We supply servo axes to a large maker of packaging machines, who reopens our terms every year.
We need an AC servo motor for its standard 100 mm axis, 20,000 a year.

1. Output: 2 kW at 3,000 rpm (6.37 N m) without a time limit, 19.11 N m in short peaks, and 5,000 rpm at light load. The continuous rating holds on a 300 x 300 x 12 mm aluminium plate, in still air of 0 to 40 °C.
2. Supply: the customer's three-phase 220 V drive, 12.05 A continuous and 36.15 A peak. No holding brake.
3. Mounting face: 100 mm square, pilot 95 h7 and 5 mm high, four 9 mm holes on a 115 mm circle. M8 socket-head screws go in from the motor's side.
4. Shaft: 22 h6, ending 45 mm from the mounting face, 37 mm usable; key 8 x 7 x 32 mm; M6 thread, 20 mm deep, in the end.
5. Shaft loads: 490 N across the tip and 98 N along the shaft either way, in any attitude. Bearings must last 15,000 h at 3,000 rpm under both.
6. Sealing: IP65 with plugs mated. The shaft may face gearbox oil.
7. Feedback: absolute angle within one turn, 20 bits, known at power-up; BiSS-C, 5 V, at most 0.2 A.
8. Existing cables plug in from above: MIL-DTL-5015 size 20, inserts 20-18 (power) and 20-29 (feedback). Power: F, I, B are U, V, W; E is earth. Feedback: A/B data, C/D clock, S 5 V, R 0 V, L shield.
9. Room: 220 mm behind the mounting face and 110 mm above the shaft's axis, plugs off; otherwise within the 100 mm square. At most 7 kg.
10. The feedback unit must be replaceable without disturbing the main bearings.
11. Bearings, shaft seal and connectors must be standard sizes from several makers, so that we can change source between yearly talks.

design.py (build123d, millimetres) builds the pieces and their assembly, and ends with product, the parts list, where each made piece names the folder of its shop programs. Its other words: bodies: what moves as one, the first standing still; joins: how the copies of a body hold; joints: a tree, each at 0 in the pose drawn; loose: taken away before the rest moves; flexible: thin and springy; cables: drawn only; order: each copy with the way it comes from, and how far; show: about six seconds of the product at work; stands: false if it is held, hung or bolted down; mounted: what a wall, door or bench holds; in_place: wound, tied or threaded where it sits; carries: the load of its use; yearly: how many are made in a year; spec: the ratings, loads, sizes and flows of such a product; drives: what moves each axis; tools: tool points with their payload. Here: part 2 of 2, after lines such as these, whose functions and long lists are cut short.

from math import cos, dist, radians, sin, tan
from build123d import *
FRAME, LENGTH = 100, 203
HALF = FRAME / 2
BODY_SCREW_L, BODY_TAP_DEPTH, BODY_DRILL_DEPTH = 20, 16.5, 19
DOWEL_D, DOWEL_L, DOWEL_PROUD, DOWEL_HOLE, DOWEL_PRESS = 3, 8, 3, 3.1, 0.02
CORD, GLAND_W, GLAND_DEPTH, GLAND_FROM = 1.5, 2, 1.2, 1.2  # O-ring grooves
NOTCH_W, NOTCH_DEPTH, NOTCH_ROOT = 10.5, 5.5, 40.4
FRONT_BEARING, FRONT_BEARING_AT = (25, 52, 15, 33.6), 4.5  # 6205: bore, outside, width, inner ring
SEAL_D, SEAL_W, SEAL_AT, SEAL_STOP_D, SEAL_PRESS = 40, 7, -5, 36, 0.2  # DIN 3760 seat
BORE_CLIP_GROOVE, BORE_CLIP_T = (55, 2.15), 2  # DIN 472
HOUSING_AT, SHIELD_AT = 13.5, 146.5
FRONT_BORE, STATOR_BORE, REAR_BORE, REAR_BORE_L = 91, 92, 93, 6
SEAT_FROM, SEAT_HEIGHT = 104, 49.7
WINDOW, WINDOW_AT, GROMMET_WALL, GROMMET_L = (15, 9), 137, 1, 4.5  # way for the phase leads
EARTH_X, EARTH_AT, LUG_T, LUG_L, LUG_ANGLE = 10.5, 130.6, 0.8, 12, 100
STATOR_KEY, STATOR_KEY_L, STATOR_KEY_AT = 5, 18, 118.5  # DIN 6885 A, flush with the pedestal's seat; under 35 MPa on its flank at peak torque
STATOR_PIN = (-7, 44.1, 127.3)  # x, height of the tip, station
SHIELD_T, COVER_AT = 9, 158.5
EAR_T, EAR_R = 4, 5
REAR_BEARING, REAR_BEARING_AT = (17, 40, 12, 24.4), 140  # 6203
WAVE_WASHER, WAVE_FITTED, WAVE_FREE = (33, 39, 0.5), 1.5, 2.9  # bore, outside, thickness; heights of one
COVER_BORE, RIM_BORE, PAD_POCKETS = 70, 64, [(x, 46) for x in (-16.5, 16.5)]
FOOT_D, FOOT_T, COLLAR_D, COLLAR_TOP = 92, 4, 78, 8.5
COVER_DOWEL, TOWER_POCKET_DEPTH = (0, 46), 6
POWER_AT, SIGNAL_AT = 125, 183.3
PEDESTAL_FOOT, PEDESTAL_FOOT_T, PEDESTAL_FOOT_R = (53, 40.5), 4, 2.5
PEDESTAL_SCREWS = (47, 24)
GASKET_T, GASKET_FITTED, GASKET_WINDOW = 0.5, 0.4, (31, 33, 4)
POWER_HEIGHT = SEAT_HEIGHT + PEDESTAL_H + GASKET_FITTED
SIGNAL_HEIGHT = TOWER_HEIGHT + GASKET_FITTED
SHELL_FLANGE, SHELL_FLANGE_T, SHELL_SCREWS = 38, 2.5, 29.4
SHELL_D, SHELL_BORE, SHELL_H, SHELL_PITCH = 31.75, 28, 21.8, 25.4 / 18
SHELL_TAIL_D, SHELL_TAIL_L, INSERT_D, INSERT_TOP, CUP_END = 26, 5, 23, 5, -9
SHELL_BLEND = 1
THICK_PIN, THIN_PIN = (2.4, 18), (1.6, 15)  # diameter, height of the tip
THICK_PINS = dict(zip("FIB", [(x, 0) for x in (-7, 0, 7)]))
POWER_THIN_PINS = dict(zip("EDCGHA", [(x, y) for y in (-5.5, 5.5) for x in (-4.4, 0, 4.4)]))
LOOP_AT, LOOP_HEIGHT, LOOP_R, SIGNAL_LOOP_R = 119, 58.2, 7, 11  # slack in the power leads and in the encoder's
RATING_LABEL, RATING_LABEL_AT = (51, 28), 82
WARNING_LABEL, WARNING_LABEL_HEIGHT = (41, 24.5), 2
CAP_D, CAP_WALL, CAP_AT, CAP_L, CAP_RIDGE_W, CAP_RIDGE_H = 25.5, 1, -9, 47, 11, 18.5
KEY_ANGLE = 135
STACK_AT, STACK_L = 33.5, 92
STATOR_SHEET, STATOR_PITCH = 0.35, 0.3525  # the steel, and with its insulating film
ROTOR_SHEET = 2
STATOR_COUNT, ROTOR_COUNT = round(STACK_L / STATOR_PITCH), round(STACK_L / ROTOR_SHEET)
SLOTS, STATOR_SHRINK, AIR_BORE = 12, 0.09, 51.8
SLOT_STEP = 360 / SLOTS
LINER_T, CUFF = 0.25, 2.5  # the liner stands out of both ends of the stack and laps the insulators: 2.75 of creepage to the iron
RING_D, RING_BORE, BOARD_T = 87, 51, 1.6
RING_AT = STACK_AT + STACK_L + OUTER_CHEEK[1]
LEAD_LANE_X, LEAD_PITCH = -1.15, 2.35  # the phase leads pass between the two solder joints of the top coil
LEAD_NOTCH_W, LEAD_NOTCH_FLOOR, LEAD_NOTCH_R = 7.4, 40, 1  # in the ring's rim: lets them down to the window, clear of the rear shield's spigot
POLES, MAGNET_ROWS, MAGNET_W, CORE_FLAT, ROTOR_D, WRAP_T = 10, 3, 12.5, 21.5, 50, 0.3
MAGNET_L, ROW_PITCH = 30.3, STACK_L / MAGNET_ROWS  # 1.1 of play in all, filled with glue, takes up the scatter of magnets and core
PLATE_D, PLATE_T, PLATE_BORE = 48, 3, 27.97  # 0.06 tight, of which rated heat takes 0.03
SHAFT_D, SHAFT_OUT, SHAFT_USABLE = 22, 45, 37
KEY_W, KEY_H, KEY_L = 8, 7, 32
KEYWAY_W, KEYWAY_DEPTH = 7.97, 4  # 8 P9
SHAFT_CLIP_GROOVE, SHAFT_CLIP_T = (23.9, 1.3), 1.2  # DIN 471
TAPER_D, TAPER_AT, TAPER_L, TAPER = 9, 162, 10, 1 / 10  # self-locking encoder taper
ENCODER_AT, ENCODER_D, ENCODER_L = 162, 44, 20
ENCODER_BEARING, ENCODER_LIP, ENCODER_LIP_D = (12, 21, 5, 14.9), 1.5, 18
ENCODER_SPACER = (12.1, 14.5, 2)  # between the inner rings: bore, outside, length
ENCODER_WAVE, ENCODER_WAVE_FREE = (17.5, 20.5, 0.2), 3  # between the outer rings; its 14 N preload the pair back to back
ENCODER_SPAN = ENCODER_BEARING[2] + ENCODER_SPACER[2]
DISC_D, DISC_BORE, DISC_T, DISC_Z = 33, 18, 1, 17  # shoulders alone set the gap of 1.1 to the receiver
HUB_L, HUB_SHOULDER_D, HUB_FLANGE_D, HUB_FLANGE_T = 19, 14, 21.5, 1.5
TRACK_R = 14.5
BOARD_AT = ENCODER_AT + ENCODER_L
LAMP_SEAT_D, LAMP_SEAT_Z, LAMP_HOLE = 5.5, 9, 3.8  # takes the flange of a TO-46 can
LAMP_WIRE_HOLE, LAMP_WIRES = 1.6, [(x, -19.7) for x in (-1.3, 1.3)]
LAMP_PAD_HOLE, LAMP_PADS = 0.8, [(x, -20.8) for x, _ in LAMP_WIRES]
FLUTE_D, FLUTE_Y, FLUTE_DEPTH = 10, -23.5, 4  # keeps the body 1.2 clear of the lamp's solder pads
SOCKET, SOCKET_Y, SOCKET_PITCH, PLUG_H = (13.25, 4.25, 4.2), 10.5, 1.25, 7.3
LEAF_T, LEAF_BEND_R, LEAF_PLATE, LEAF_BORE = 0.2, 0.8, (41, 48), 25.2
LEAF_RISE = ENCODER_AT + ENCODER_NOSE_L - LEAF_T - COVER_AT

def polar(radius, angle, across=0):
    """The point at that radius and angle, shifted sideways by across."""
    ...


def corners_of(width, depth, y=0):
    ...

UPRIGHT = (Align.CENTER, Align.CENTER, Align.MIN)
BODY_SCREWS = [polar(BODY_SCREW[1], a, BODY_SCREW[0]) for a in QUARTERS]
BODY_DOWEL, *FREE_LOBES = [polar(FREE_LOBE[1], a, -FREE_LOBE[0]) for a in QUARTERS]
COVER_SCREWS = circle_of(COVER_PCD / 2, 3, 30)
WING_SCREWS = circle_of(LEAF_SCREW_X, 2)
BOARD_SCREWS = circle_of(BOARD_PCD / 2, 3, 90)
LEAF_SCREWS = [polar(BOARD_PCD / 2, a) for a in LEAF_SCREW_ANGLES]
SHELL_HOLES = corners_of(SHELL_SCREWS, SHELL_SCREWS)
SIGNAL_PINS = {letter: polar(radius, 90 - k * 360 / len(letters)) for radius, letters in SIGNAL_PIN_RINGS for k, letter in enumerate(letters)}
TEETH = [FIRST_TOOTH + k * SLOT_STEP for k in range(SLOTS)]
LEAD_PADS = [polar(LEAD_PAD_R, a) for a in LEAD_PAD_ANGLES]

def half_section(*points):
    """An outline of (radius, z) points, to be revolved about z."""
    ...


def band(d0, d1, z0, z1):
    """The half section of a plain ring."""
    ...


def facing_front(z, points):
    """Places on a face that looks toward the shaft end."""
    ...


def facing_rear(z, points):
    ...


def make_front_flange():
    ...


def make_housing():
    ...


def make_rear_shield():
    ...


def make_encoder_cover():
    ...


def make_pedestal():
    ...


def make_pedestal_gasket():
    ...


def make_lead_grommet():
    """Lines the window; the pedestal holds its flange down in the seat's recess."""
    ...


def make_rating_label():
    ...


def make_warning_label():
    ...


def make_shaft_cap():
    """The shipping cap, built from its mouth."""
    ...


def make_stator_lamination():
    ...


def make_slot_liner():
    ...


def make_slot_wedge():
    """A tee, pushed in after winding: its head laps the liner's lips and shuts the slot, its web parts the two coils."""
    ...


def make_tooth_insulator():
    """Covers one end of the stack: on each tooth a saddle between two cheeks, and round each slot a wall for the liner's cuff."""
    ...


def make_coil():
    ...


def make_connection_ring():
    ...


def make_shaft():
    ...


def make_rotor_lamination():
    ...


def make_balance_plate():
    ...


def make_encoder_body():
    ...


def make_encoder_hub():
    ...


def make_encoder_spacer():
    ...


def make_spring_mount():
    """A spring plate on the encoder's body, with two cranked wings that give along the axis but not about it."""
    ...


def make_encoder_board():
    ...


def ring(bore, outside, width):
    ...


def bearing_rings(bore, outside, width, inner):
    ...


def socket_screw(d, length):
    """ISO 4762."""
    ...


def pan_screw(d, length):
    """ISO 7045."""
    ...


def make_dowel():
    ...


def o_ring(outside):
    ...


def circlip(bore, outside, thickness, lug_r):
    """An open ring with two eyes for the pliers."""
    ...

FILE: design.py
def wave_washer(bore, outside, strip, fitted):
    """Three waves, drawn as fitted."""
    with BuildPart() as washer:
        with BuildPart(mode=Mode.PRIVATE) as wave:
            for angle in range(0, 121, 10):
                lift = (fitted - strip) * sin(radians(1.5 * angle)) ** 2
                add(Rot(0, 0, angle) * band(bore, outside, lift, lift + strip).face())
            loft()
        with PolarLocations(0, 3):
            add(wave.part)
    return washer.part


def make_oil_seal():
    """DIN 3760 A; its lip presses 0.1 on the shaft."""
    lip, r = FRONT_BEARING[0] / 2 - 0.1, (SEAL_D + SEAL_PRESS) / 2
    with BuildPart() as seal:
        revolve(half_section((lip + 1, SEAL_W), (r, SEAL_W), (r, 0), (r - 1.8, 0), (r - 1.8, SEAL_W - 1.8), (lip + 2.6, SEAL_W - 1.8),
                             (lip + 2.6, 0.8), (lip + 0.9, 0.8), (lip, 1.8), (lip + 1, 4)))
    return seal.part


def make_key():
    with BuildPart() as key:
        with BuildSketch(Plane.YZ):
            SlotOverall(2 * KEY_L, KEY_W, rotation=90)
            split(bisect_by=Plane.ZX)
        extrude(amount=KEY_H)
    return key.part


def make_stator_key():
    """Its round end leads the stack's notch."""
    with BuildPart() as key:
        with BuildSketch():
            SlotOverall(STATOR_KEY_L, STATOR_KEY, rotation=90)
        extrude(amount=-STATOR_KEY)
        chamfer(key.edges().group_by(Axis.Z)[0], 0.2)
    return key.part


def make_magnet():
    with BuildPart() as magnet:
        with BuildSketch():
            with Locations((CORE_FLAT, 0)):
                Rectangle(ROTOR_D, MAGNET_W, align=(Align.MIN, Align.CENTER))
            Circle(ROTOR_D / 2, mode=Mode.INTERSECT)
        extrude(amount=MAGNET_L)
    return magnet.part


def shell_flange():
    with BuildSketch() as sketch:
        RectangleRounded(SHELL_FLANGE, SHELL_FLANGE, 4)
        with Locations(*SHELL_HOLES):
            Circle(3.2 / 2, mode=Mode.SUBTRACT)
        Circle(SHELL_TAIL_D / 2, mode=Mode.SUBTRACT)
    return sketch.sketch


def make_receptacle_shell():
    """Built upright on the underside of its flange, with its key toward +y."""
    crest, root = SHELL_D / 2, SHELL_D / 2 - 0.7
    thread = [p for k in range(10) for p in ((root, 4.5 + k * SHELL_PITCH), (crest, 4.5 + (k + 0.5) * SHELL_PITCH))]
    with BuildPart() as shell:
        extrude(shell_flange(), SHELL_FLANGE_T)
        fillet(shell.faces().sort_by(Axis.Z)[-1].outer_wire().edges(), SHELL_BLEND / 2)
        revolve(half_section((INSERT_D / 2, -SHELL_TAIL_L), (SHELL_TAIL_D / 2, -SHELL_TAIL_L), (SHELL_TAIL_D / 2, 0), (root, 0), *thread,
                             (root, 4.5 + 10 * SHELL_PITCH), (root, SHELL_H - 0.4), (root - 0.4, SHELL_H), (SHELL_BORE / 2, SHELL_H),
                             (SHELL_BORE / 2, INSERT_TOP), (INSERT_D / 2, INSERT_TOP)))
        on_flange = shell.edges().filter_by_position(Axis.Z, SHELL_FLANGE_T - 0.01, SHELL_FLANGE_T + 0.01)
        fillet(on_flange.filter_by(GeomType.CIRCLE).sort_by(SortBy.RADIUS)[-1], SHELL_BLEND)
        with Locations((0, SHELL_BORE / 2 - 0.4, INSERT_TOP)):
            Box(1.6, 1.6, SHELL_H - INSERT_TOP - 1.5, align=UPRIGHT)
    return shell.part


def make_receptacle_gasket():
    with BuildPart() as gasket:
        extrude(shell_flange(), GASKET_T)
    return gasket.part


def receptacle_insert(*contacts):
    with BuildPart() as insert:
        revolve(band(0, INSERT_D, -SHELL_TAIL_L, INSERT_TOP))
        for (d, _), places in contacts:
            with Locations(*places):
                Hole(d / 2)
    return insert.part


def contact_pin(d, tip):
    """A round-nosed pin with a solder cup under the insert."""
    with BuildPart() as pin:
        revolve(half_section((0, CUP_END), (d / 2 + 0.6, CUP_END), (d / 2 + 0.6, -SHELL_TAIL_L), (d / 2, -SHELL_TAIL_L), (d / 2, tip), (0, tip)))
        fillet(pin.edges().filter_by(GeomType.CIRCLE).sort_by(Axis.Z)[-1], 0.4 * d)
    return pin.part


def make_earth_lug():
    with BuildPart() as lug:
        with BuildSketch():
            Circle(4)
            Rectangle(LUG_L - 4, 3, align=(Align.MIN, Align.CENTER))
            Circle(4.3 / 2, mode=Mode.SUBTRACT)
        extrude(amount=LUG_T)
        with BuildSketch(Plane.YZ.offset(LUG_L)), Locations((0, 1.8)):
            Circle(1.8)
        extrude(amount=-5)
    return lug.part


def make_lamp():
    """A TO-46 can with its lens, on its flange."""
    with BuildPart() as lamp:
        revolve(half_section((0, 0), (2.7, 0), (2.7, 0.4), (2.35, 0.4), (2.35, 3.8), (2.05, 3.8), (2.05, 5.4), (0, 5.4)))
        fillet(lamp.edges().filter_by(GeomType.CIRCLE).sort_by(Axis.Z)[-1], 1.5)
        with PolarLocations(2.54 / 2, 2):
            Cylinder(0.22, 6, align=(Align.CENTER, Align.CENTER, Align.MAX))
    return lamp.part


def make_encoder_socket():
    with BuildPart() as socket:
        Box(*SOCKET, align=UPRIGHT)
        add(make_encoder_plug(), mode=Mode.SUBTRACT)
    return socket.part


def make_encoder_plug():
    with BuildPart() as plug:
        with BuildSketch(Plane.XY.offset(1.5)):
            Rectangle(10, 2.4)
            with Locations((0, 1.2)):
                Rectangle(3, 1)  # latch arm, which also keys the plug
        extrude(amount=PLUG_H - 1.5)
        with BuildSketch(Plane.YZ):
            Polygon((1.7, 2), (2.05, 2.9), (2.05, 3.2), (1.7, 3.2), align=None)  # barb
        extrude(amount=1, both=True)
    return plug.part


# Places in the product: the shaft points along +y, and the mounting face lies at y = 0

def at(station, angle=0):
    """On the motor's axis, that far behind the mounting face."""
    return Location((0, -station, HALF), (90, 0, angle))


def on_top(station, height):
    """Upright, that far above the motor's axis."""
    return Location((0, -station, HALF + height))


def point(x, height, station):
    return [x, -station, HALF + height]


FLIP = Rot(180, 0, 0)
POWER, SIGNAL, PEDESTAL_PLACE = on_top(POWER_AT, POWER_HEIGHT), on_top(SIGNAL_AT, SIGNAL_HEIGHT), on_top(POWER_AT, SEAT_HEIGHT)
LUG_PLACE = on_top(EARTH_AT, SEAT_HEIGHT) * Location((EARTH_X, 0, 0), LUG_ANGLE)
GASKET_DROP = Pos(0, 0, -(GASKET_T + GASKET_FITTED) / 2)
LOCK_WASHER_M5, LOCK_WASHER_M3 = (5.1, 8.8, 1.6), (3.1, 5.6, 1)  # DIN 7980
SAFETY_WASHER_M4, SAFETY_WASHER_M3 = (4.3, 7, 0.5), (3.2, 5.5, 0.45)  # ribbed and conical, drawn pressed flat
SERRATED_WASHER_M3 = (3.2, 6, 0.6)  # DIN 6798 A, as tightened; its teeth cut through the shell's finish

if __name__ == "__main__":
    stator_sheet, rotor_sheet, liner, wedge = make_stator_lamination(), make_rotor_lamination(), make_slot_liner(), make_slot_wedge()
    insulator, coil, magnet, plate = make_tooth_insulator(), make_coil(), make_magnet(), make_balance_plate()
    front_inner, front_outer = bearing_rings(*FRONT_BEARING)
    rear_inner, rear_outer = bearing_rings(*REAR_BEARING)
    rear_wave = wave_washer(*WAVE_WASHER, WAVE_FITTED)
    encoder_inner, encoder_outer = bearing_rings(*ENCODER_BEARING)
    encoder_bearings = [at(ENCODER_AT + ENCODER_LIP + k * ENCODER_SPAN) for k in range(2)]
    between_bearings, serrated_washer = at(ENCODER_AT + ENCODER_LIP + ENCODER_BEARING[2]), ring(*SERRATED_WASHER_M3)
    shell, shell_gasket, dowel = make_receptacle_shell(), make_receptacle_gasket(), make_dowel()
    thick_pin, thin_pin = contact_pin(*THICK_PIN), contact_pin(*THIN_PIN)
    body_screw, pedestal_screw = socket_screw(5, BODY_SCREW_L), socket_screw(3, 10)
    shell_screw, cover_screw, wing_screw, small_screw = pan_screw(3, 8), pan_screw(3, 10), pan_screw(3, 6), pan_screw(2, 4)
    board_screw, washer_m5, washer_m3 = pan_screw(2, 6), ring(*LOCK_WASHER_M5), ring(*LOCK_WASHER_M3)
    assembly = Compound(children=[
        at(HOUSING_AT) * make_housing(),  # Housing-1
        at(0) * make_front_flange(),  # Front flange-1
        at(SHIELD_AT) * make_rear_shield(),  # Rear shield-1
        at(COVER_AT) * make_encoder_cover(),  # Encoder cover-1
        PEDESTAL_PLACE * make_pedestal(),  # Pedestal-1
        PEDESTAL_PLACE * Pos(0, 0, GASKET_FITTED) * GASKET_DROP * make_pedestal_gasket(),  # Pedestal gasket-1
        on_top(WINDOW_AT, SEAT_HEIGHT) * make_lead_grommet(),  # Lead grommet-1
        on_top(RATING_LABEL_AT, HALF) * make_rating_label(),  # Rating label-1
        at(LENGTH) * Pos(0, WARNING_LABEL_HEIGHT) * make_warning_label(),  # Warning label-1
        *[at(STACK_AT + k * STATOR_PITCH) * stator_sheet for k in range(STATOR_COUNT)],  # Stator lamination
        *[at(STACK_AT - CUFF, a + SLOT_STEP / 2) * liner for a in TEETH],  # Slot liner
        *[at(STACK_AT - CUFF, a + SLOT_STEP / 2) * wedge for a in TEETH],  # Slot wedge
        *[place * insulator for place in (at(STACK_AT) * FLIP, at(STACK_AT + STACK_L))],  # Tooth insulator
        *[at(STACK_AT, a) * coil for a in TEETH],  # Coil
        at(RING_AT) * make_connection_ring(),  # Connection ring-1
        at(0, KEY_ANGLE) * make_shaft(),  # Shaft-1
        at(-SHAFT_OUT, KEY_ANGLE) * Pos(SHAFT_D / 2 - KEYWAY_DEPTH, 0) * make_key(),  # Key-1
        at(CAP_AT, KEY_ANGLE) * FLIP * make_shaft_cap(),  # Shaft cap-1
        *[at(STACK_AT + k * ROTOR_SHEET, KEY_ANGLE) * rotor_sheet for k in range(ROTOR_COUNT)],  # Rotor lamination
        *[at(station) * plate for station in (STACK_AT - PLATE_T, STACK_AT + STACK_L)],  # Balance plate
        *[at(STACK_AT + (row + 0.5) * ROW_PITCH - MAGNET_L / 2, KEY_ANGLE + k * 360 / POLES) * magnet for row in range(MAGNET_ROWS) for k in range(POLES)],  # Magnet
        at(STACK_AT) * ring(ROTOR_D, ROTOR_D + 2 * WRAP_T, STACK_L),  # Rotor wrap-1
        at(FRONT_BEARING_AT) * front_inner,  # Front bearing inner-1
        at(FRONT_BEARING_AT) * front_outer,  # Front bearing outer-1
        at(REAR_BEARING_AT) * rear_inner,  # Rear bearing inner-1
        at(REAR_BEARING_AT) * rear_outer,  # Rear bearing outer-1
        at(FRONT_BEARING_AT + FRONT_BEARING[2]) * circlip(46, BORE_CLIP_GROOVE[0], BORE_CLIP_T, 22),  # Bore circlip-1
        at(FRONT_BEARING_AT - SHAFT_CLIP_T) * circlip(SHAFT_CLIP_GROOVE[0], 29.9, SHAFT_CLIP_T, 14),  # Shaft circlip-1
        *[at(REAR_BEARING_AT + REAR_BEARING[2] + k * WAVE_WASHER[2]) * rear_wave for k in range(2)],  # Wave washer
        at(SEAL_AT) * make_oil_seal(),  # Oil seal-1
        at(HOUSING_AT + GLAND_FROM + GLAND_W / 2) * o_ring(FRONT_BORE),  # Front O-ring-1
        at(SHIELD_AT - GLAND_FROM - GLAND_W / 2) * o_ring(REAR_BORE),  # Rear O-ring-1
        at(COVER_AT + GLAND_FROM + GLAND_W / 2) * o_ring(COVER_BORE),  # Cover O-ring-1
        at(HOUSING_AT - DOWEL_PROUD) * Pos(BODY_DOWEL) * dowel,  # Dowel-1
        at(SHIELD_AT + DOWEL_PROUD - DOWEL_L) * Pos(BODY_DOWEL) * dowel,  # Dowel-2
        at(COVER_AT + DOWEL_PROUD - DOWEL_L) * Pos(COVER_DOWEL) * dowel,  # Dowel-3
        on_top(STATOR_KEY_AT, SEAT_HEIGHT) * make_stator_key(),  # Stator key-1
        Pos(*point(*STATOR_PIN)) * dowel,  # Stator pin-1
        *[at(0) * place * body_screw for place in facing_front(NOTCH_DEPTH, BODY_SCREWS)],  # Body screw
        *[at(SHIELD_AT) * place * body_screw for place in facing_rear(EAR_T + LOCK_WASHER_M5[2], BODY_SCREWS)],  # Body screw
        *[at(SHIELD_AT) * place * washer_m5 for place in facing_rear(EAR_T, BODY_SCREWS)],  # Body washer
        *[at(COVER_AT) * place * cover_screw for place in facing_rear(FOOT_T + LOCK_WASHER_M3[2], COVER_SCREWS)],  # Cover screw
        *[at(COVER_AT) * place * washer_m3 for place in facing_rear(FOOT_T, COVER_SCREWS)],  # Cover washer
        *[PEDESTAL_PLACE * Pos(x, y, PEDESTAL_FOOT_T + LOCK_WASHER_M3[2]) * pedestal_screw for x, y in corners_of(*PEDESTAL_SCREWS)],  # Pedestal screw
        *[PEDESTAL_PLACE * Pos(x, y, PEDESTAL_FOOT_T) * washer_m3 for x, y in corners_of(*PEDESTAL_SCREWS)],  # Pedestal washer
        LUG_PLACE * make_earth_lug(),  # Earth lug-1
        LUG_PLACE * Pos(0, 0, LUG_T) * ring(*SAFETY_WASHER_M4),  # Safety washer-1
        LUG_PLACE * Pos(0, 0, LUG_T + SAFETY_WASHER_M4[2]) * pan_screw(4, 6),  # Earth screw-1
        POWER * shell,  # Power receptacle-1
        POWER * receptacle_insert((THICK_PIN, THICK_PINS.values()), (THIN_PIN, POWER_THIN_PINS.values())),  # Power insert-1
        *[POWER * Pos(p) * thick_pin for p in THICK_PINS.values()],  # Phase contact
        *[POWER * Pos(p) * thin_pin for p in POWER_THIN_PINS.values()],  # Power contact
        SIGNAL * shell,  # Signal receptacle-1
        SIGNAL * receptacle_insert((THIN_PIN, SIGNAL_PINS.values())),  # Signal insert-1
        *[SIGNAL * Pos(p) * thin_pin for p in SIGNAL_PINS.values()],  # Signal contact
        *[place * GASKET_DROP * shell_gasket for place in (POWER, SIGNAL)],  # Receptacle gasket
        *[place * Pos(x, y, SHELL_FLANGE_T + SERRATED_WASHER_M3[2]) * shell_screw for place in (POWER, SIGNAL) for x, y in SHELL_HOLES],  # Receptacle screw
        *[place * Pos(x, y, SHELL_FLANGE_T) * serrated_washer for place in (POWER, SIGNAL) for x, y in SHELL_HOLES],  # Receptacle washer
        at(ENCODER_AT) * make_encoder_body(),  # Encoder body-1
        at(TAPER_AT) * make_encoder_hub(),  # Encoder hub-1
        *[place * encoder_inner for place in encoder_bearings],  # Encoder bearing inner
        *[place * encoder_outer for place in encoder_bearings],  # Encoder bearing outer
        between_bearings * make_encoder_spacer(),  # Encoder spacer-1
        between_bearings * wave_washer(*ENCODER_WAVE, ENCODER_SPACER[2]),  # Encoder wave washer-1
        at(ENCODER_AT + DISC_Z) * ring(DISC_BORE, DISC_D, DISC_T),  # Code disc-1
        at(ENCODER_AT + LAMP_SEAT_Z) * Pos(0, -TRACK_R) * make_lamp(),  # Lamp-1
        at(BOARD_AT) * make_encoder_board(),  # Encoder board-1
        at(BOARD_AT + BOARD_T) * Pos(0, SOCKET_Y) * make_encoder_socket(),  # Encoder socket-1
        at(BOARD_AT + BOARD_T) * Pos(0, SOCKET_Y) * make_encoder_plug(),  # Encoder plug-1
        at(COVER_AT + LEAF_RISE) * make_spring_mount(),  # Spring mount-1
        at(TAPER_AT + HUB_L) * ring(*SAFETY_WASHER_M4),  # Safety washer-2
        at(TAPER_AT + HUB_L + SAFETY_WASHER_M4[2]) * socket_screw(4, 16),  # Hub screw-1
        *[at(BOARD_AT) * place * board_screw for place in facing_rear(BOARD_T, BOARD_SCREWS)],  # Board screw
        *[at(COVER_AT) * place * small_screw for place in facing_front(LEAF_RISE, LEAF_SCREWS)],  # Mount screw
        *[at(COVER_AT) * place * ring(*SAFETY_WASHER_M3) for place in facing_rear(LEAF_T, WING_SCREWS)],  # Zero washer
        *[at(COVER_AT) * place * wing_screw for place in facing_rear(LEAF_T + SAFETY_WASHER_M3[2], WING_SCREWS)],  # Zero screw
    ])


def copies(name, last, first=1):
    return [f"{name}-{k}" for k in range(first, last + 1)]


def put(names, way, travel):
    return {"put": [names] if isinstance(names, str) else names, "from": way, "travel": travel}


def stacked(sheets):
    """Sheets laid one on another and baked into a pack."""
    return [{"put": sheets[:1]}, *[put(sheet, REAR, 2) for sheet in sheets[1:]]]


def wire(d, colour, *stops):
    return {"d": d, "finish": f"{colour} plastic", "through": [["frame", list(place), list(way)] for place, way in stops]}


def phase_lead(side, pad, pin, colour):
    """From the connection ring, through its notch and the grommet, in a loop that lets the receptacle be lifted for soldering."""
    back, lane = RING_AT + BOARD_T, side * LEAD_PITCH
    return wire(2.3, colour, (point(*pad, back + 1.2), [-side, 0, 1]), (point(LEAD_LANE_X + lane, LEAD_NOTCH_FLOOR - 1, back + 1.4), [0, 0.1, 1]),
                (point(LEAD_LANE_X + lane, STATOR_BORE / 2, WINDOW_AT + 1.5), [0, 0.3, 1]), (point(lane, LOOP_HEIGHT - LOOP_R, WINDOW_AT - 5.5), FRONT),
                (point(1.3 * lane, LOOP_HEIGHT - LOOP_R, LOOP_AT), FRONT), (point(2 * lane, LOOP_HEIGHT, LOOP_AT - LOOP_R), UP),
                (point(2.7 * lane, LOOP_HEIGHT + LOOP_R, LOOP_AT), REAR), (point(pin[0], POWER_HEIGHT + CUP_END, POWER_AT), [0, -0.92, 0.4]))


def earth_lead(pin):
    """From the lug, in a loop beside the phase leads and across behind them, to a solder cup."""
    barrel = (LUG_PLACE * Pos(LUG_L, 0, 1.8)).position
    return wire(2, "green", (barrel, (*polar(1, LUG_ANGLE), 0)), (point(barrel.X, LOOP_HEIGHT, LOOP_AT - LOOP_R), UP),
                (point(EARTH_X - 0.5, LOOP_HEIGHT + LOOP_R, LOOP_AT), REAR), (point(2, POWER_HEIGHT + CUP_END - 3, POWER_AT - pin[1]), [-1, 0, 0]),
                ((POWER * Pos(*pin, CUP_END)).position, [-0.64, 0, 0.77]))


def signal_lead(k, pin, colour):
    """From the plug on the encoder board, in a loop that lets the cover come off and a finger reach the plug, to a solder cup."""
    x, plug_at, r = (k - 3) * SOCKET_PITCH, BOARD_AT + BOARD_T + PLUG_H, SIGNAL_LOOP_R
    loop_at = plug_at + 4.5
    return wire(1, colour, (point(x, SOCKET_Y, plug_at), REAR), (point(x, SOCKET_Y - 4.5, loop_at), DOWN), (point(x, -r, loop_at), DOWN),
                (point(r, x - 2 * r, loop_at), [1, 0, 0]), (point(2 * r - x, -r, loop_at), UP), (point(2 * r - x, 2, loop_at), UP),
                (point(pin[0], SIGNAL_HEIGHT + CUP_END, SIGNAL_AT - pin[1]), UP))


def lamp_lead(x, y, pad):
    """From a leg of the lamp, through the encoder's body, to its pad on the board."""
    legs_at = ENCODER_AT + LAMP_SEAT_Z - 6
    return wire(0.6, "red" if x < 0 else "black", (point(x, -TRACK_R, legs_at), FRONT), (point(x, (y - TRACK_R) / 2, legs_at - 2.6), DOWN),
                (point(x, y, legs_at), REAR), (point(x, y, BOARD_AT - FLUTE_DEPTH), REAR), (point(*pad, BOARD_AT), REAR))


FRONT, REAR, UP, DOWN = [0, 1, 0], [0, -1, 0], [0, 0, 1], [0, 0, -1]
STATOR_SHEETS, ROTOR_SHEETS = copies("Stator lamination", STATOR_COUNT), copies("Rotor lamination", ROTOR_COUNT)
MAGNETS = copies("Magnet", POLES * MAGNET_ROWS)
POWER_RECEPTACLE = ["Power receptacle-1", "Power insert-1", *copies("Phase contact", 3), *copies("Power contact", 6)]
SIGNAL_RECEPTACLE = ["Signal receptacle-1", "Signal insert-1", *copies("Signal contact", len(SIGNAL_PINS))]
POWER_TYPE, SIGNAL_TYPE = "connector MS3102A20-18P, 9 pins, 500 V 23 A", "connector MS3102A20-29P, 17 pins"
BLACK = "#232327 paint"

product = {
    "name": "AC servo motor, 100 mm frame, 2 kW",
    "yearly": 20000,
    "pieces": {
        "Housing": {"folder": "housing", "material": "aluminium 6063-T6", "finish": BLACK},
        "Front flange": {"folder": "front_flange", "material": "aluminium A380", "finish": BLACK},
        "Rear shield": {"folder": "rear_shield", "material": "aluminium A380", "finish": BLACK},
        "Encoder cover": {"folder": "encoder_cover", "material": "aluminium A380", "finish": BLACK},
        "Pedestal": {"folder": "pedestal", "material": "aluminium A380", "finish": BLACK},
        "Pedestal gasket": {"folder": "pedestal_gasket", "material": "rubber NBR", "finish": "black rubber"},
        "Lead grommet": {"folder": "lead_grommet", "material": "silicone", "finish": "black rubber"},
        "Rating label": {"folder": "rating_label", "material": "PET", "finish": "white plastic"},
        "Warning label": {"folder": "warning_label", "material": "PET", "finish": "white plastic"},
        "Shaft cap": {"folder": "shaft_cap", "material": "LDPE", "finish": "#2db9f0 plastic", "flexible": True},  # its soft 1 mm wall springs over the shaft
        # Both cores are bonded with varnish. The stator's flux alternates at 250 Hz and takes silicon steel; the rotor's is steady
        "Stator lamination": {"folder": "stator_lamination", "material": "electrical steel M270-35A", "finish": "steel"},

        "Rotor lamination": {"folder": "rotor_lamination", "material": "steel DC01", "finish": "steel"},
        "Slot liner": {"folder": "slot_liner", "material": "PET", "finish": "white plastic"},
        "Slot wedge": {"folder": "slot_wedge", "material": "PET", "finish": "white plastic"},
        "Tooth insulator": {"folder": "tooth_insulator", "material": "PBT-GF30 V0", "finish": "#e6dcc0 plastic"},
        "Coil": {"folder": "coil", "material": "copper", "finish": "copper", "flexible": True},  # enamelled, wound on the tooth by a needle and then set in resin
        "Connection ring": {"folder": "connection_ring", "material": "FR4"},
        "Shaft": {"folder": "shaft", "material": "steel C45", "finish": "steel"},
        "Balance plate": {"folder": "balance_plate", "material": "aluminium 6061-T6", "finish": "aluminium"},
        "Encoder body": {"folder": "encoder_body", "material": "aluminium 6061-T6", "finish": "aluminium"},
        "Encoder hub": {"folder": "encoder_hub", "material": "stainless steel 303", "finish": "stainless steel"},
        "Encoder spacer": {"folder": "encoder_spacer", "material": "stainless steel 303", "finish": "stainless steel"},
        "Spring mount": {"folder": "spring_mount", "material": "stainless spring steel 301", "finish": "stainless steel"},
        "Encoder board": {"folder": "encoder_board", "material": "FR4"},
        "Key": {"bought": "parallel key DIN 6885 8 x 7 x 32, one end round", "material": "steel C45", "finish": "steel", "grams": 13.5},
        "Magnet": {"bought": "NdFeB magnet N42SH, loaf 12.5 x 3.5 x 30.3", "material": "steel", "finish": "nickel", "grams": 9.2},
        "Rotor wrap": {"bought": "glass banding tape 0.3 in epoxy resin", "material": "glass fibre", "finish": "#d9d2a8 plastic", "grams": 8.4},
        "Front bearing inner": {"bought": "BEARING 6205"},
        "Front bearing outer": {"bought": "BEARING 6205"},
        "Rear bearing inner": {"bought": "BEARING 6203"},
        "Rear bearing outer": {"bought": "BEARING 6203"},
        "Encoder bearing inner": {"bought": "BEARING 6801"},
        "Encoder bearing outer": {"bought": "BEARING 6801"},
        "Bore circlip": {"bought": "circlip DIN 472 52 x 2", "material": "spring steel", "finish": "blackened steel", "grams": 9, "flexible": True},
        "Shaft circlip": {"bought": "circlip DIN 471 25 x 1.2", "material": "spring steel", "finish": "blackened steel", "grams": 2, "flexible": True},
        "Wave washer": {"bought": f"wave spring washer 33 x 39 x 0.5, free height {WAVE_FREE}, 85 N at {WAVE_FITTED}", "material": "spring steel", "finish": "blackened steel", "grams": 1.3, "flexible": True},
        "Encoder wave washer": {"bought": f"wave spring washer 17.5 x 20.5 x 0.2, free height {ENCODER_WAVE_FREE}", "material": "spring steel", "finish": "blackened steel", "grams": 0.15, "flexible": True},
        "Oil seal": {"bought": "shaft seal DIN 3760 A 25 x 40 x 7 NBR", "material": "rubber NBR", "finish": "black rubber", "grams": 9},
        "Front O-ring": {"bought": "ORING 88x1.5"},
        "Rear O-ring": {"bought": "ORING 90x1.5"},
        "Cover O-ring": {"bought": "ORING 67x1.5"},
        "Dowel": {"bought": "ISO2338 3x8"},
        "Stator key": {"bought": "parallel key DIN 6885 A 5 x 5 x 18", "material": "steel C45", "finish": "steel", "grams": 3.3},
        "Stator pin": {"bought": "ISO2338 3x8"},
        "Safety washer": {"bought": "ribbed safety washer Schnorr S 4", "material": "spring steel", "finish": "zinc steel", "grams": 0.1},
        "Zero washer": {"bought": "ribbed safety washer Schnorr S 3", "material": "spring steel", "finish": "zinc steel", "grams": 0.06},
        # Every screw that has no lock, serrated or safety washer is set with thread-locking compound
        "Body screw": {"bought": "ISO4762 M5x20", "finish": "blackened steel"},
        "Body washer": {"bought": "lock washer DIN 7980 5", "material": "spring steel", "finish": "blackened steel", "grams": 0.4},
        "Cover screw": {"bought": "ISO7045 M3x10", "finish": "blackened steel"},
        "Cover washer": {"bought": "lock washer DIN 7980 3", "material": "spring steel", "finish": "blackened steel", "grams": 0.1},
        "Pedestal screw": {"bought": "ISO4762 M3x10", "finish": "blackened steel"},
        "Pedestal washer": {"bought": "lock washer DIN 7980 3", "material": "spring steel", "finish": "blackened steel", "grams": 0.1},
        "Receptacle screw": {"bought": "ISO7045 M3x8", "finish": "blackened steel"},
        "Receptacle washer": {"bought": "serrated lock washer DIN 6798 A 3.2", "material": "spring steel", "finish": "blackened steel", "grams": 0.06},
        "Earth screw": {"bought": "ISO7045 M4x6"},
        "Hub screw": {"bought": "ISO4762 M4x16"},  # at 1.2 N m the taper holds 4.5 N m either way
        "Board screw": {"bought": "ISO7045 M2x6"},
        "Mount screw": {"bought": "ISO7045 M2x4"},
        "Zero screw": {"bought": "ISO7045 M3x6"},
        "Earth lug": {"bought": "ring terminal DIN 46234 4-2.5", "material": "copper", "finish": "tin", "grams": 0.8},
        "Power receptacle": {"bought": POWER_TYPE, "material": "aluminium", "finish": "#2b2d33 paint", "grams": 16},
        "Power insert": {"bought": POWER_TYPE, "material": "bakelite", "finish": "black plastic", "grams": 6},
        "Phase contact": {"bought": POWER_TYPE, "material": "brass", "finish": "silver", "grams": 1.2},
        "Power contact": {"bought": POWER_TYPE, "material": "brass", "finish": "silver", "grams": 0.5},
        "Signal receptacle": {"bought": SIGNAL_TYPE, "material": "aluminium", "finish": "#2b2d33 paint", "grams": 16},
        "Signal insert": {"bought": SIGNAL_TYPE, "material": "bakelite", "finish": "black plastic", "grams": 6},
        "Signal contact": {"bought": SIGNAL_TYPE, "material": "brass", "finish": "silver", "grams": 0.5},
        "Receptacle gasket": {"bought": "flange gasket for MIL-DTL-5015 shell size 20, 0.5 thick", "material": "rubber NBR", "finish": "black rubber", "grams": 0.5},
        # Lamp, disc and the board's receiver are one catalogue set, so it needs no mask;
        # 1024 sine periods a turn, each divided by 1024, give the absolute angle in 20 bits.
        "Code disc": {"bought": "glass code disc 33 x 18 x 1 for iC-PN3324, nonius tracks of 1024, 1023 and 992 lines", "material": "glass", "finish": "clear", "grams": 1.5},
        "Lamp": {"bought": "point-source LED iC-TL85, 850 nm, 50 mA, TO-46 with collimating lens, isolated case", "material": "steel", "finish": "nickel", "grams": 0.3},
        "Encoder socket": {"bought": "header JST BM07B-GHS-TBT, 7 pins", "material": "PA6", "finish": "#efe6d0 plastic", "grams": 0.3},
        "Encoder plug": {"bought": "plug JST GHR-07V-S, 7 pins", "material": "PA6", "finish": "#efe6d0 plastic", "grams": 0.15},
    },
    "bodies": {
        "frame": [],
        "rotor": ["Shaft-1", "Key-1", *ROTOR_SHEETS, *copies("Balance plate", 2), *MAGNETS, "Rotor wrap-1", "Front bearing inner-1", "Rear bearing inner-1",
                  "Shaft circlip-1", "Encoder hub-1", "Encoder spacer-1", *copies("Encoder bearing inner", 2), "Code disc-1", "Safety washer-2", "Hub screw-1"],
        "cap": ["Shaft cap-1"],
    },
    "joins": [
        *[[a, b, "glue"] for sheets in (STATOR_SHEETS, ROTOR_SHEETS) for a, b in zip(sheets, sheets[1:])],
        *[[sheet, "Housing-1", "press"] for sheet in STATOR_SHEETS],
        *[[sheet, "Shaft-1", "press"] for sheet in ROTOR_SHEETS],
        # The impregnating resin bonds liners, wedges, insulators and coils
        ["Tooth insulator-1", STATOR_SHEETS[0], "glue"], ["Tooth insulator-2", STATOR_SHEETS[-1], "glue"],
        *[[a, b, "glue"] for piece in ("Coil", "Slot wedge") for a, b in zip(copies(piece, SLOTS), copies("Slot liner", SLOTS))],
        *[[name, "Connection ring-1", "solder"] for name in copies("Coil", SLOTS)],
        # A magnet is bonded to every plate under it; the middle one is named
        *[[name, ROTOR_SHEETS[(2 * (k // POLES) + 1) * ROTOR_COUNT // (2 * MAGNET_ROWS)], "glue"] for k, name in enumerate(MAGNETS)],
        *[[name, "Rotor wrap-1", "glue"] for name in MAGNETS],
        *[[name, "Shaft-1", "press"] for name in ("Key-1", "Balance plate-1", "Balance plate-2", "Front bearing inner-1", "Rear bearing inner-1")],
        ["Oil seal-1", "Front flange-1", "press"],
        ["Dowel-1", "Housing-1", "press"], ["Dowel-2", "Housing-1", "press"], ["Dowel-3", "Rear shield-1", "press"],
        ["Stator key-1", "Housing-1", "press"], ["Stator pin-1", "Housing-1", "press"],
        [STATOR_SHEETS[0], "Housing-1", "glue"],  # the retaining compound wets the whole seat; the sheet on the shoulder is named
        ["Rating label-1", "Housing-1", "glue"], ["Warning label-1", "Encoder cover-1", "glue"],
        *[[name, "Encoder hub-1", "glue"] for name in (*copies("Encoder bearing inner", 2), "Encoder spacer-1")],
        *[[name, "Encoder body-1", "glue"] for name in ("Encoder bearing outer-1", "Lamp-1")],
        ["Code disc-1", "Encoder hub-1", "glue"],
        ["Encoder socket-1", "Encoder board-1", "solder"], ["Encoder plug-1", "Encoder socket-1", "snap"],
    ],
    "joints": [
        {"name": "shaft", "type": "hinge", "on": "frame", "moves": "rotor", "at": point(0, 0, FRONT_BEARING_AT), "axis": FRONT},
        {"name": "cap", "type": "slide", "on": "rotor", "moves": "cap", "at": point(0, 0, CAP_AT), "axis": FRONT, "range": [0, 60], "loose": True},
    ],
    "drives": [{"joint": "shaft", "by": ["Coil-1", "Magnet-1"], "rated": 6.37, "peak": 19.11, "speed": 30000, "brake": False}],  # by all coils and magnets
    "tools": [{"on": "Shaft-1", "at": point(0, 0, -SHAFT_OUT), "payload_kg": 50}],
    # Power rail: three phases from the outside drive, 220 V class, 12.05 A rated and 36.15 A peak. Pins F, I and B feed U, V and W
    #   of the connection ring through 2 mm2 PTFE leads; the ring has a copper plane for each phase and one for the star point.
    # Earth: pin E to the lug, under its own screw on the housing's bright seat. Bare spigots bond shields and cover, bare lands the pedestal;
    #   each receptacle is bonded by four serrated washers and their screws, dry in bare threads. The brake pins G and H stay free.
    # Encoder rail: 5 V and 0.2 A from the drive on pins S (+) and R (0 V); BiSS-C data on A (+) and B and its clock on C (+) and D, as RS-422 pairs;
    #   the shield on L; seven leads to the board's plug, whose pins 1 to 7 take L, R, S, B, A, D and C.
    # Lamp: up to 20 mA from the receiver, by two leads. Fuses, overload protection and stop circuit lie in the drive; the motor has no brake and no fan.
    "cables": [
        *[phase_lead(*lead) for lead in zip((-1, 0, 1), LEAD_PADS, THICK_PINS.values(), ("red", "white", "black"))],
        earth_lead(POWER_THIN_PINS["E"]),
        *[signal_lead(k, SIGNAL_PINS[pin], colour) for k, (pin, colour) in enumerate(zip("LRSBADC", ("grey", "black", "red", "blue", "white", "green", "yellow")))],
        *[lamp_lead(*way, pad) for way, pad in zip(LAMP_WIRES, LAMP_PADS)],
    ],
    "order": [
        {"group": "stator", "steps": [
            *stacked(STATOR_SHEETS),
            put("Tooth insulator-1", FRONT, 10), put("Tooth insulator-2", REAR, 10),
            put(copies("Slot liner", SLOTS), REAR, 114),
            {"put": copies("Coil", SLOTS), "in_place": "wound"},
            put(copies("Slot wedge", SLOTS), REAR, 114),
            put("Connection ring-1", REAR, 10)]},
        {"group": "rotor core", "steps": stacked(ROTOR_SHEETS)},
        {"group": "rotor", "steps": [
            {"put": ["Shaft-1"]},
            put("Balance plate-1", REAR, 149), put("@rotor core", REAR, 144),  # hot, without force
            *[put(name, [x, 0, z], 10) for k, name in enumerate(MAGNETS) for x, z in [polar(1, KEY_ANGLE + k * 360 / POLES)]],
            put("Balance plate-2", REAR, 50), {"put": ["Rotor wrap-1"], "in_place": "wound"},
            put(["Rear bearing inner-1", "Rear bearing outer-1"], REAR, 40)]},  # pressed by its inner ring, with the shaft's drive end on the anvil
        {"group": "front end", "steps": [
            {"put": ["Front flange-1"]},
            put(["Front bearing inner-1", "Front bearing outer-1"], REAR, 25), put("Bore circlip-1", REAR, 10), put("Front O-ring-1", REAR, 15),
            put("@rotor", REAR, 75),  # a sleeve pushes on the rear inner ring; a tube through the empty seal seat backs the front inner ring
            put("Shaft circlip-1", FRONT, 55)]},
        {"group": "rear end", "steps": [
            {"put": ["Rear shield-1"]},
            put("Rear O-ring-1", FRONT, 15), put("Cover O-ring-1", REAR, 15), put("Dowel-3", REAR, 15), put("Wave washer-2", FRONT, 20), put("Wave washer-1", FRONT, 20)]},
        {"group": "encoder spindle", "steps": [
            {"put": ["Encoder hub-1"]},
            put(["Encoder bearing inner-2", "Encoder bearing outer-2"], FRONT, 15), put("Encoder spacer-1", FRONT, 10), put("Encoder wave washer-1", FRONT, 10),
            put(["Encoder bearing inner-1", "Encoder bearing outer-1"], FRONT, 10), put("Code disc-1", REAR, 10)]},
        {"group": "encoder", "steps": [
            {"put": ["Encoder body-1"]},
            put("Lamp-1", REAR, 20), put("@encoder spindle", REAR, 25),
            put("Spring mount-1", FRONT, 10), put(copies("Mount screw", 4), FRONT, 20),
            put("Encoder board-1", REAR, 10), put("Encoder socket-1", REAR, 10), put(copies("Board screw", 3), REAR, 15)]},
        {"group": "cover", "steps": [
            {"put": ["Encoder cover-1"]},
            put("Receptacle gasket-2", UP, 10), put(SIGNAL_RECEPTACLE, UP, 15), put(copies("Receptacle washer", 8, 5), UP, 25), put(copies("Receptacle screw", 8, 5), UP, 30)]},
        {"put": ["Housing-1"]},
        put("Stator key-1", UP, 10),
        put("@stator", REAR, 129),  # wetted with retaining compound, into the housing at 150 C; the cone centres it and the key clocks it
        put("Stator pin-1", UP, 15), put("Lead grommet-1", UP, 10), put("Dowel-1", FRONT, 10), put("Dowel-2", REAR, 10),
        put("@front end", FRONT, 169), put(copies("Body screw", 4), FRONT, 35),
        put("@rear end", REAR, 40), put(copies("Body washer", 4), REAR, 25), put(copies("Body screw", 8, 5), REAR, 45),
        put("Oil seal-1", FRONT, 50),
        put("Earth lug-1", UP, 10), put("Safety washer-1", UP, 10), put("Earth screw-1", UP, 15),
        put("Pedestal gasket-1", UP, 10), put("Pedestal-1", UP, 10), put(copies("Pedestal washer", 4), UP, 30), put(copies("Pedestal screw", 4), UP, 35),
        put("Receptacle gasket-1", UP, 10), put(POWER_RECEPTACLE, UP, 15), put(copies("Receptacle washer", 4), UP, 25), put(copies("Receptacle screw", 4), UP, 30),
        put("@encoder", REAR, 20), put("Safety washer-2", REAR, 15), put("Hub screw-1", REAR, 25),
        put(copies("Zero washer", 2), REAR, 30), put(copies("Zero screw", 2), REAR, 35),
        put("Encoder plug-1", REAR, 10), put("@cover", REAR, 35), put(copies("Cover washer", 3), REAR, 45), put(copies("Cover screw", 3), REAR, 55),
        put("Rating label-1", UP, 10), put("Warning label-1", REAR, 10),
        put("Key-1", [cos(radians(KEY_ANGLE)), 0, sin(radians(KEY_ANGLE))], 10), put("Shaft cap-1", FRONT, 40),
    ],
    "show": [
        {"move": {"cap": 60}, "seconds": 1},
        {"move": {"shaft": 90}, "seconds": 0.7}, {"move": {"shaft": 180}, "seconds": 0.7}, {"move": {"shaft": -90}, "seconds": 1},
        {"move": {"shaft": 1080}, "seconds": 2.6, "steady": True},
    ],
    "carries": [{"on": ["Shaft-1"], "newtons": 490}, {"on": ["Shaft-1"], "newtons": 98, "way": REAR}],
    "stands": False,
    "mounted": ["Front flange-1"],
    "spec": {"size": [FRAME, None, None], "grams": 6400, "mates": [["Front flange-1", "PCD 115"]], "volts": 220, "watts": 2000, "ip": 65,
             "loads": [{"joint": "shaft", "newton_metres": 19.11}]},
}
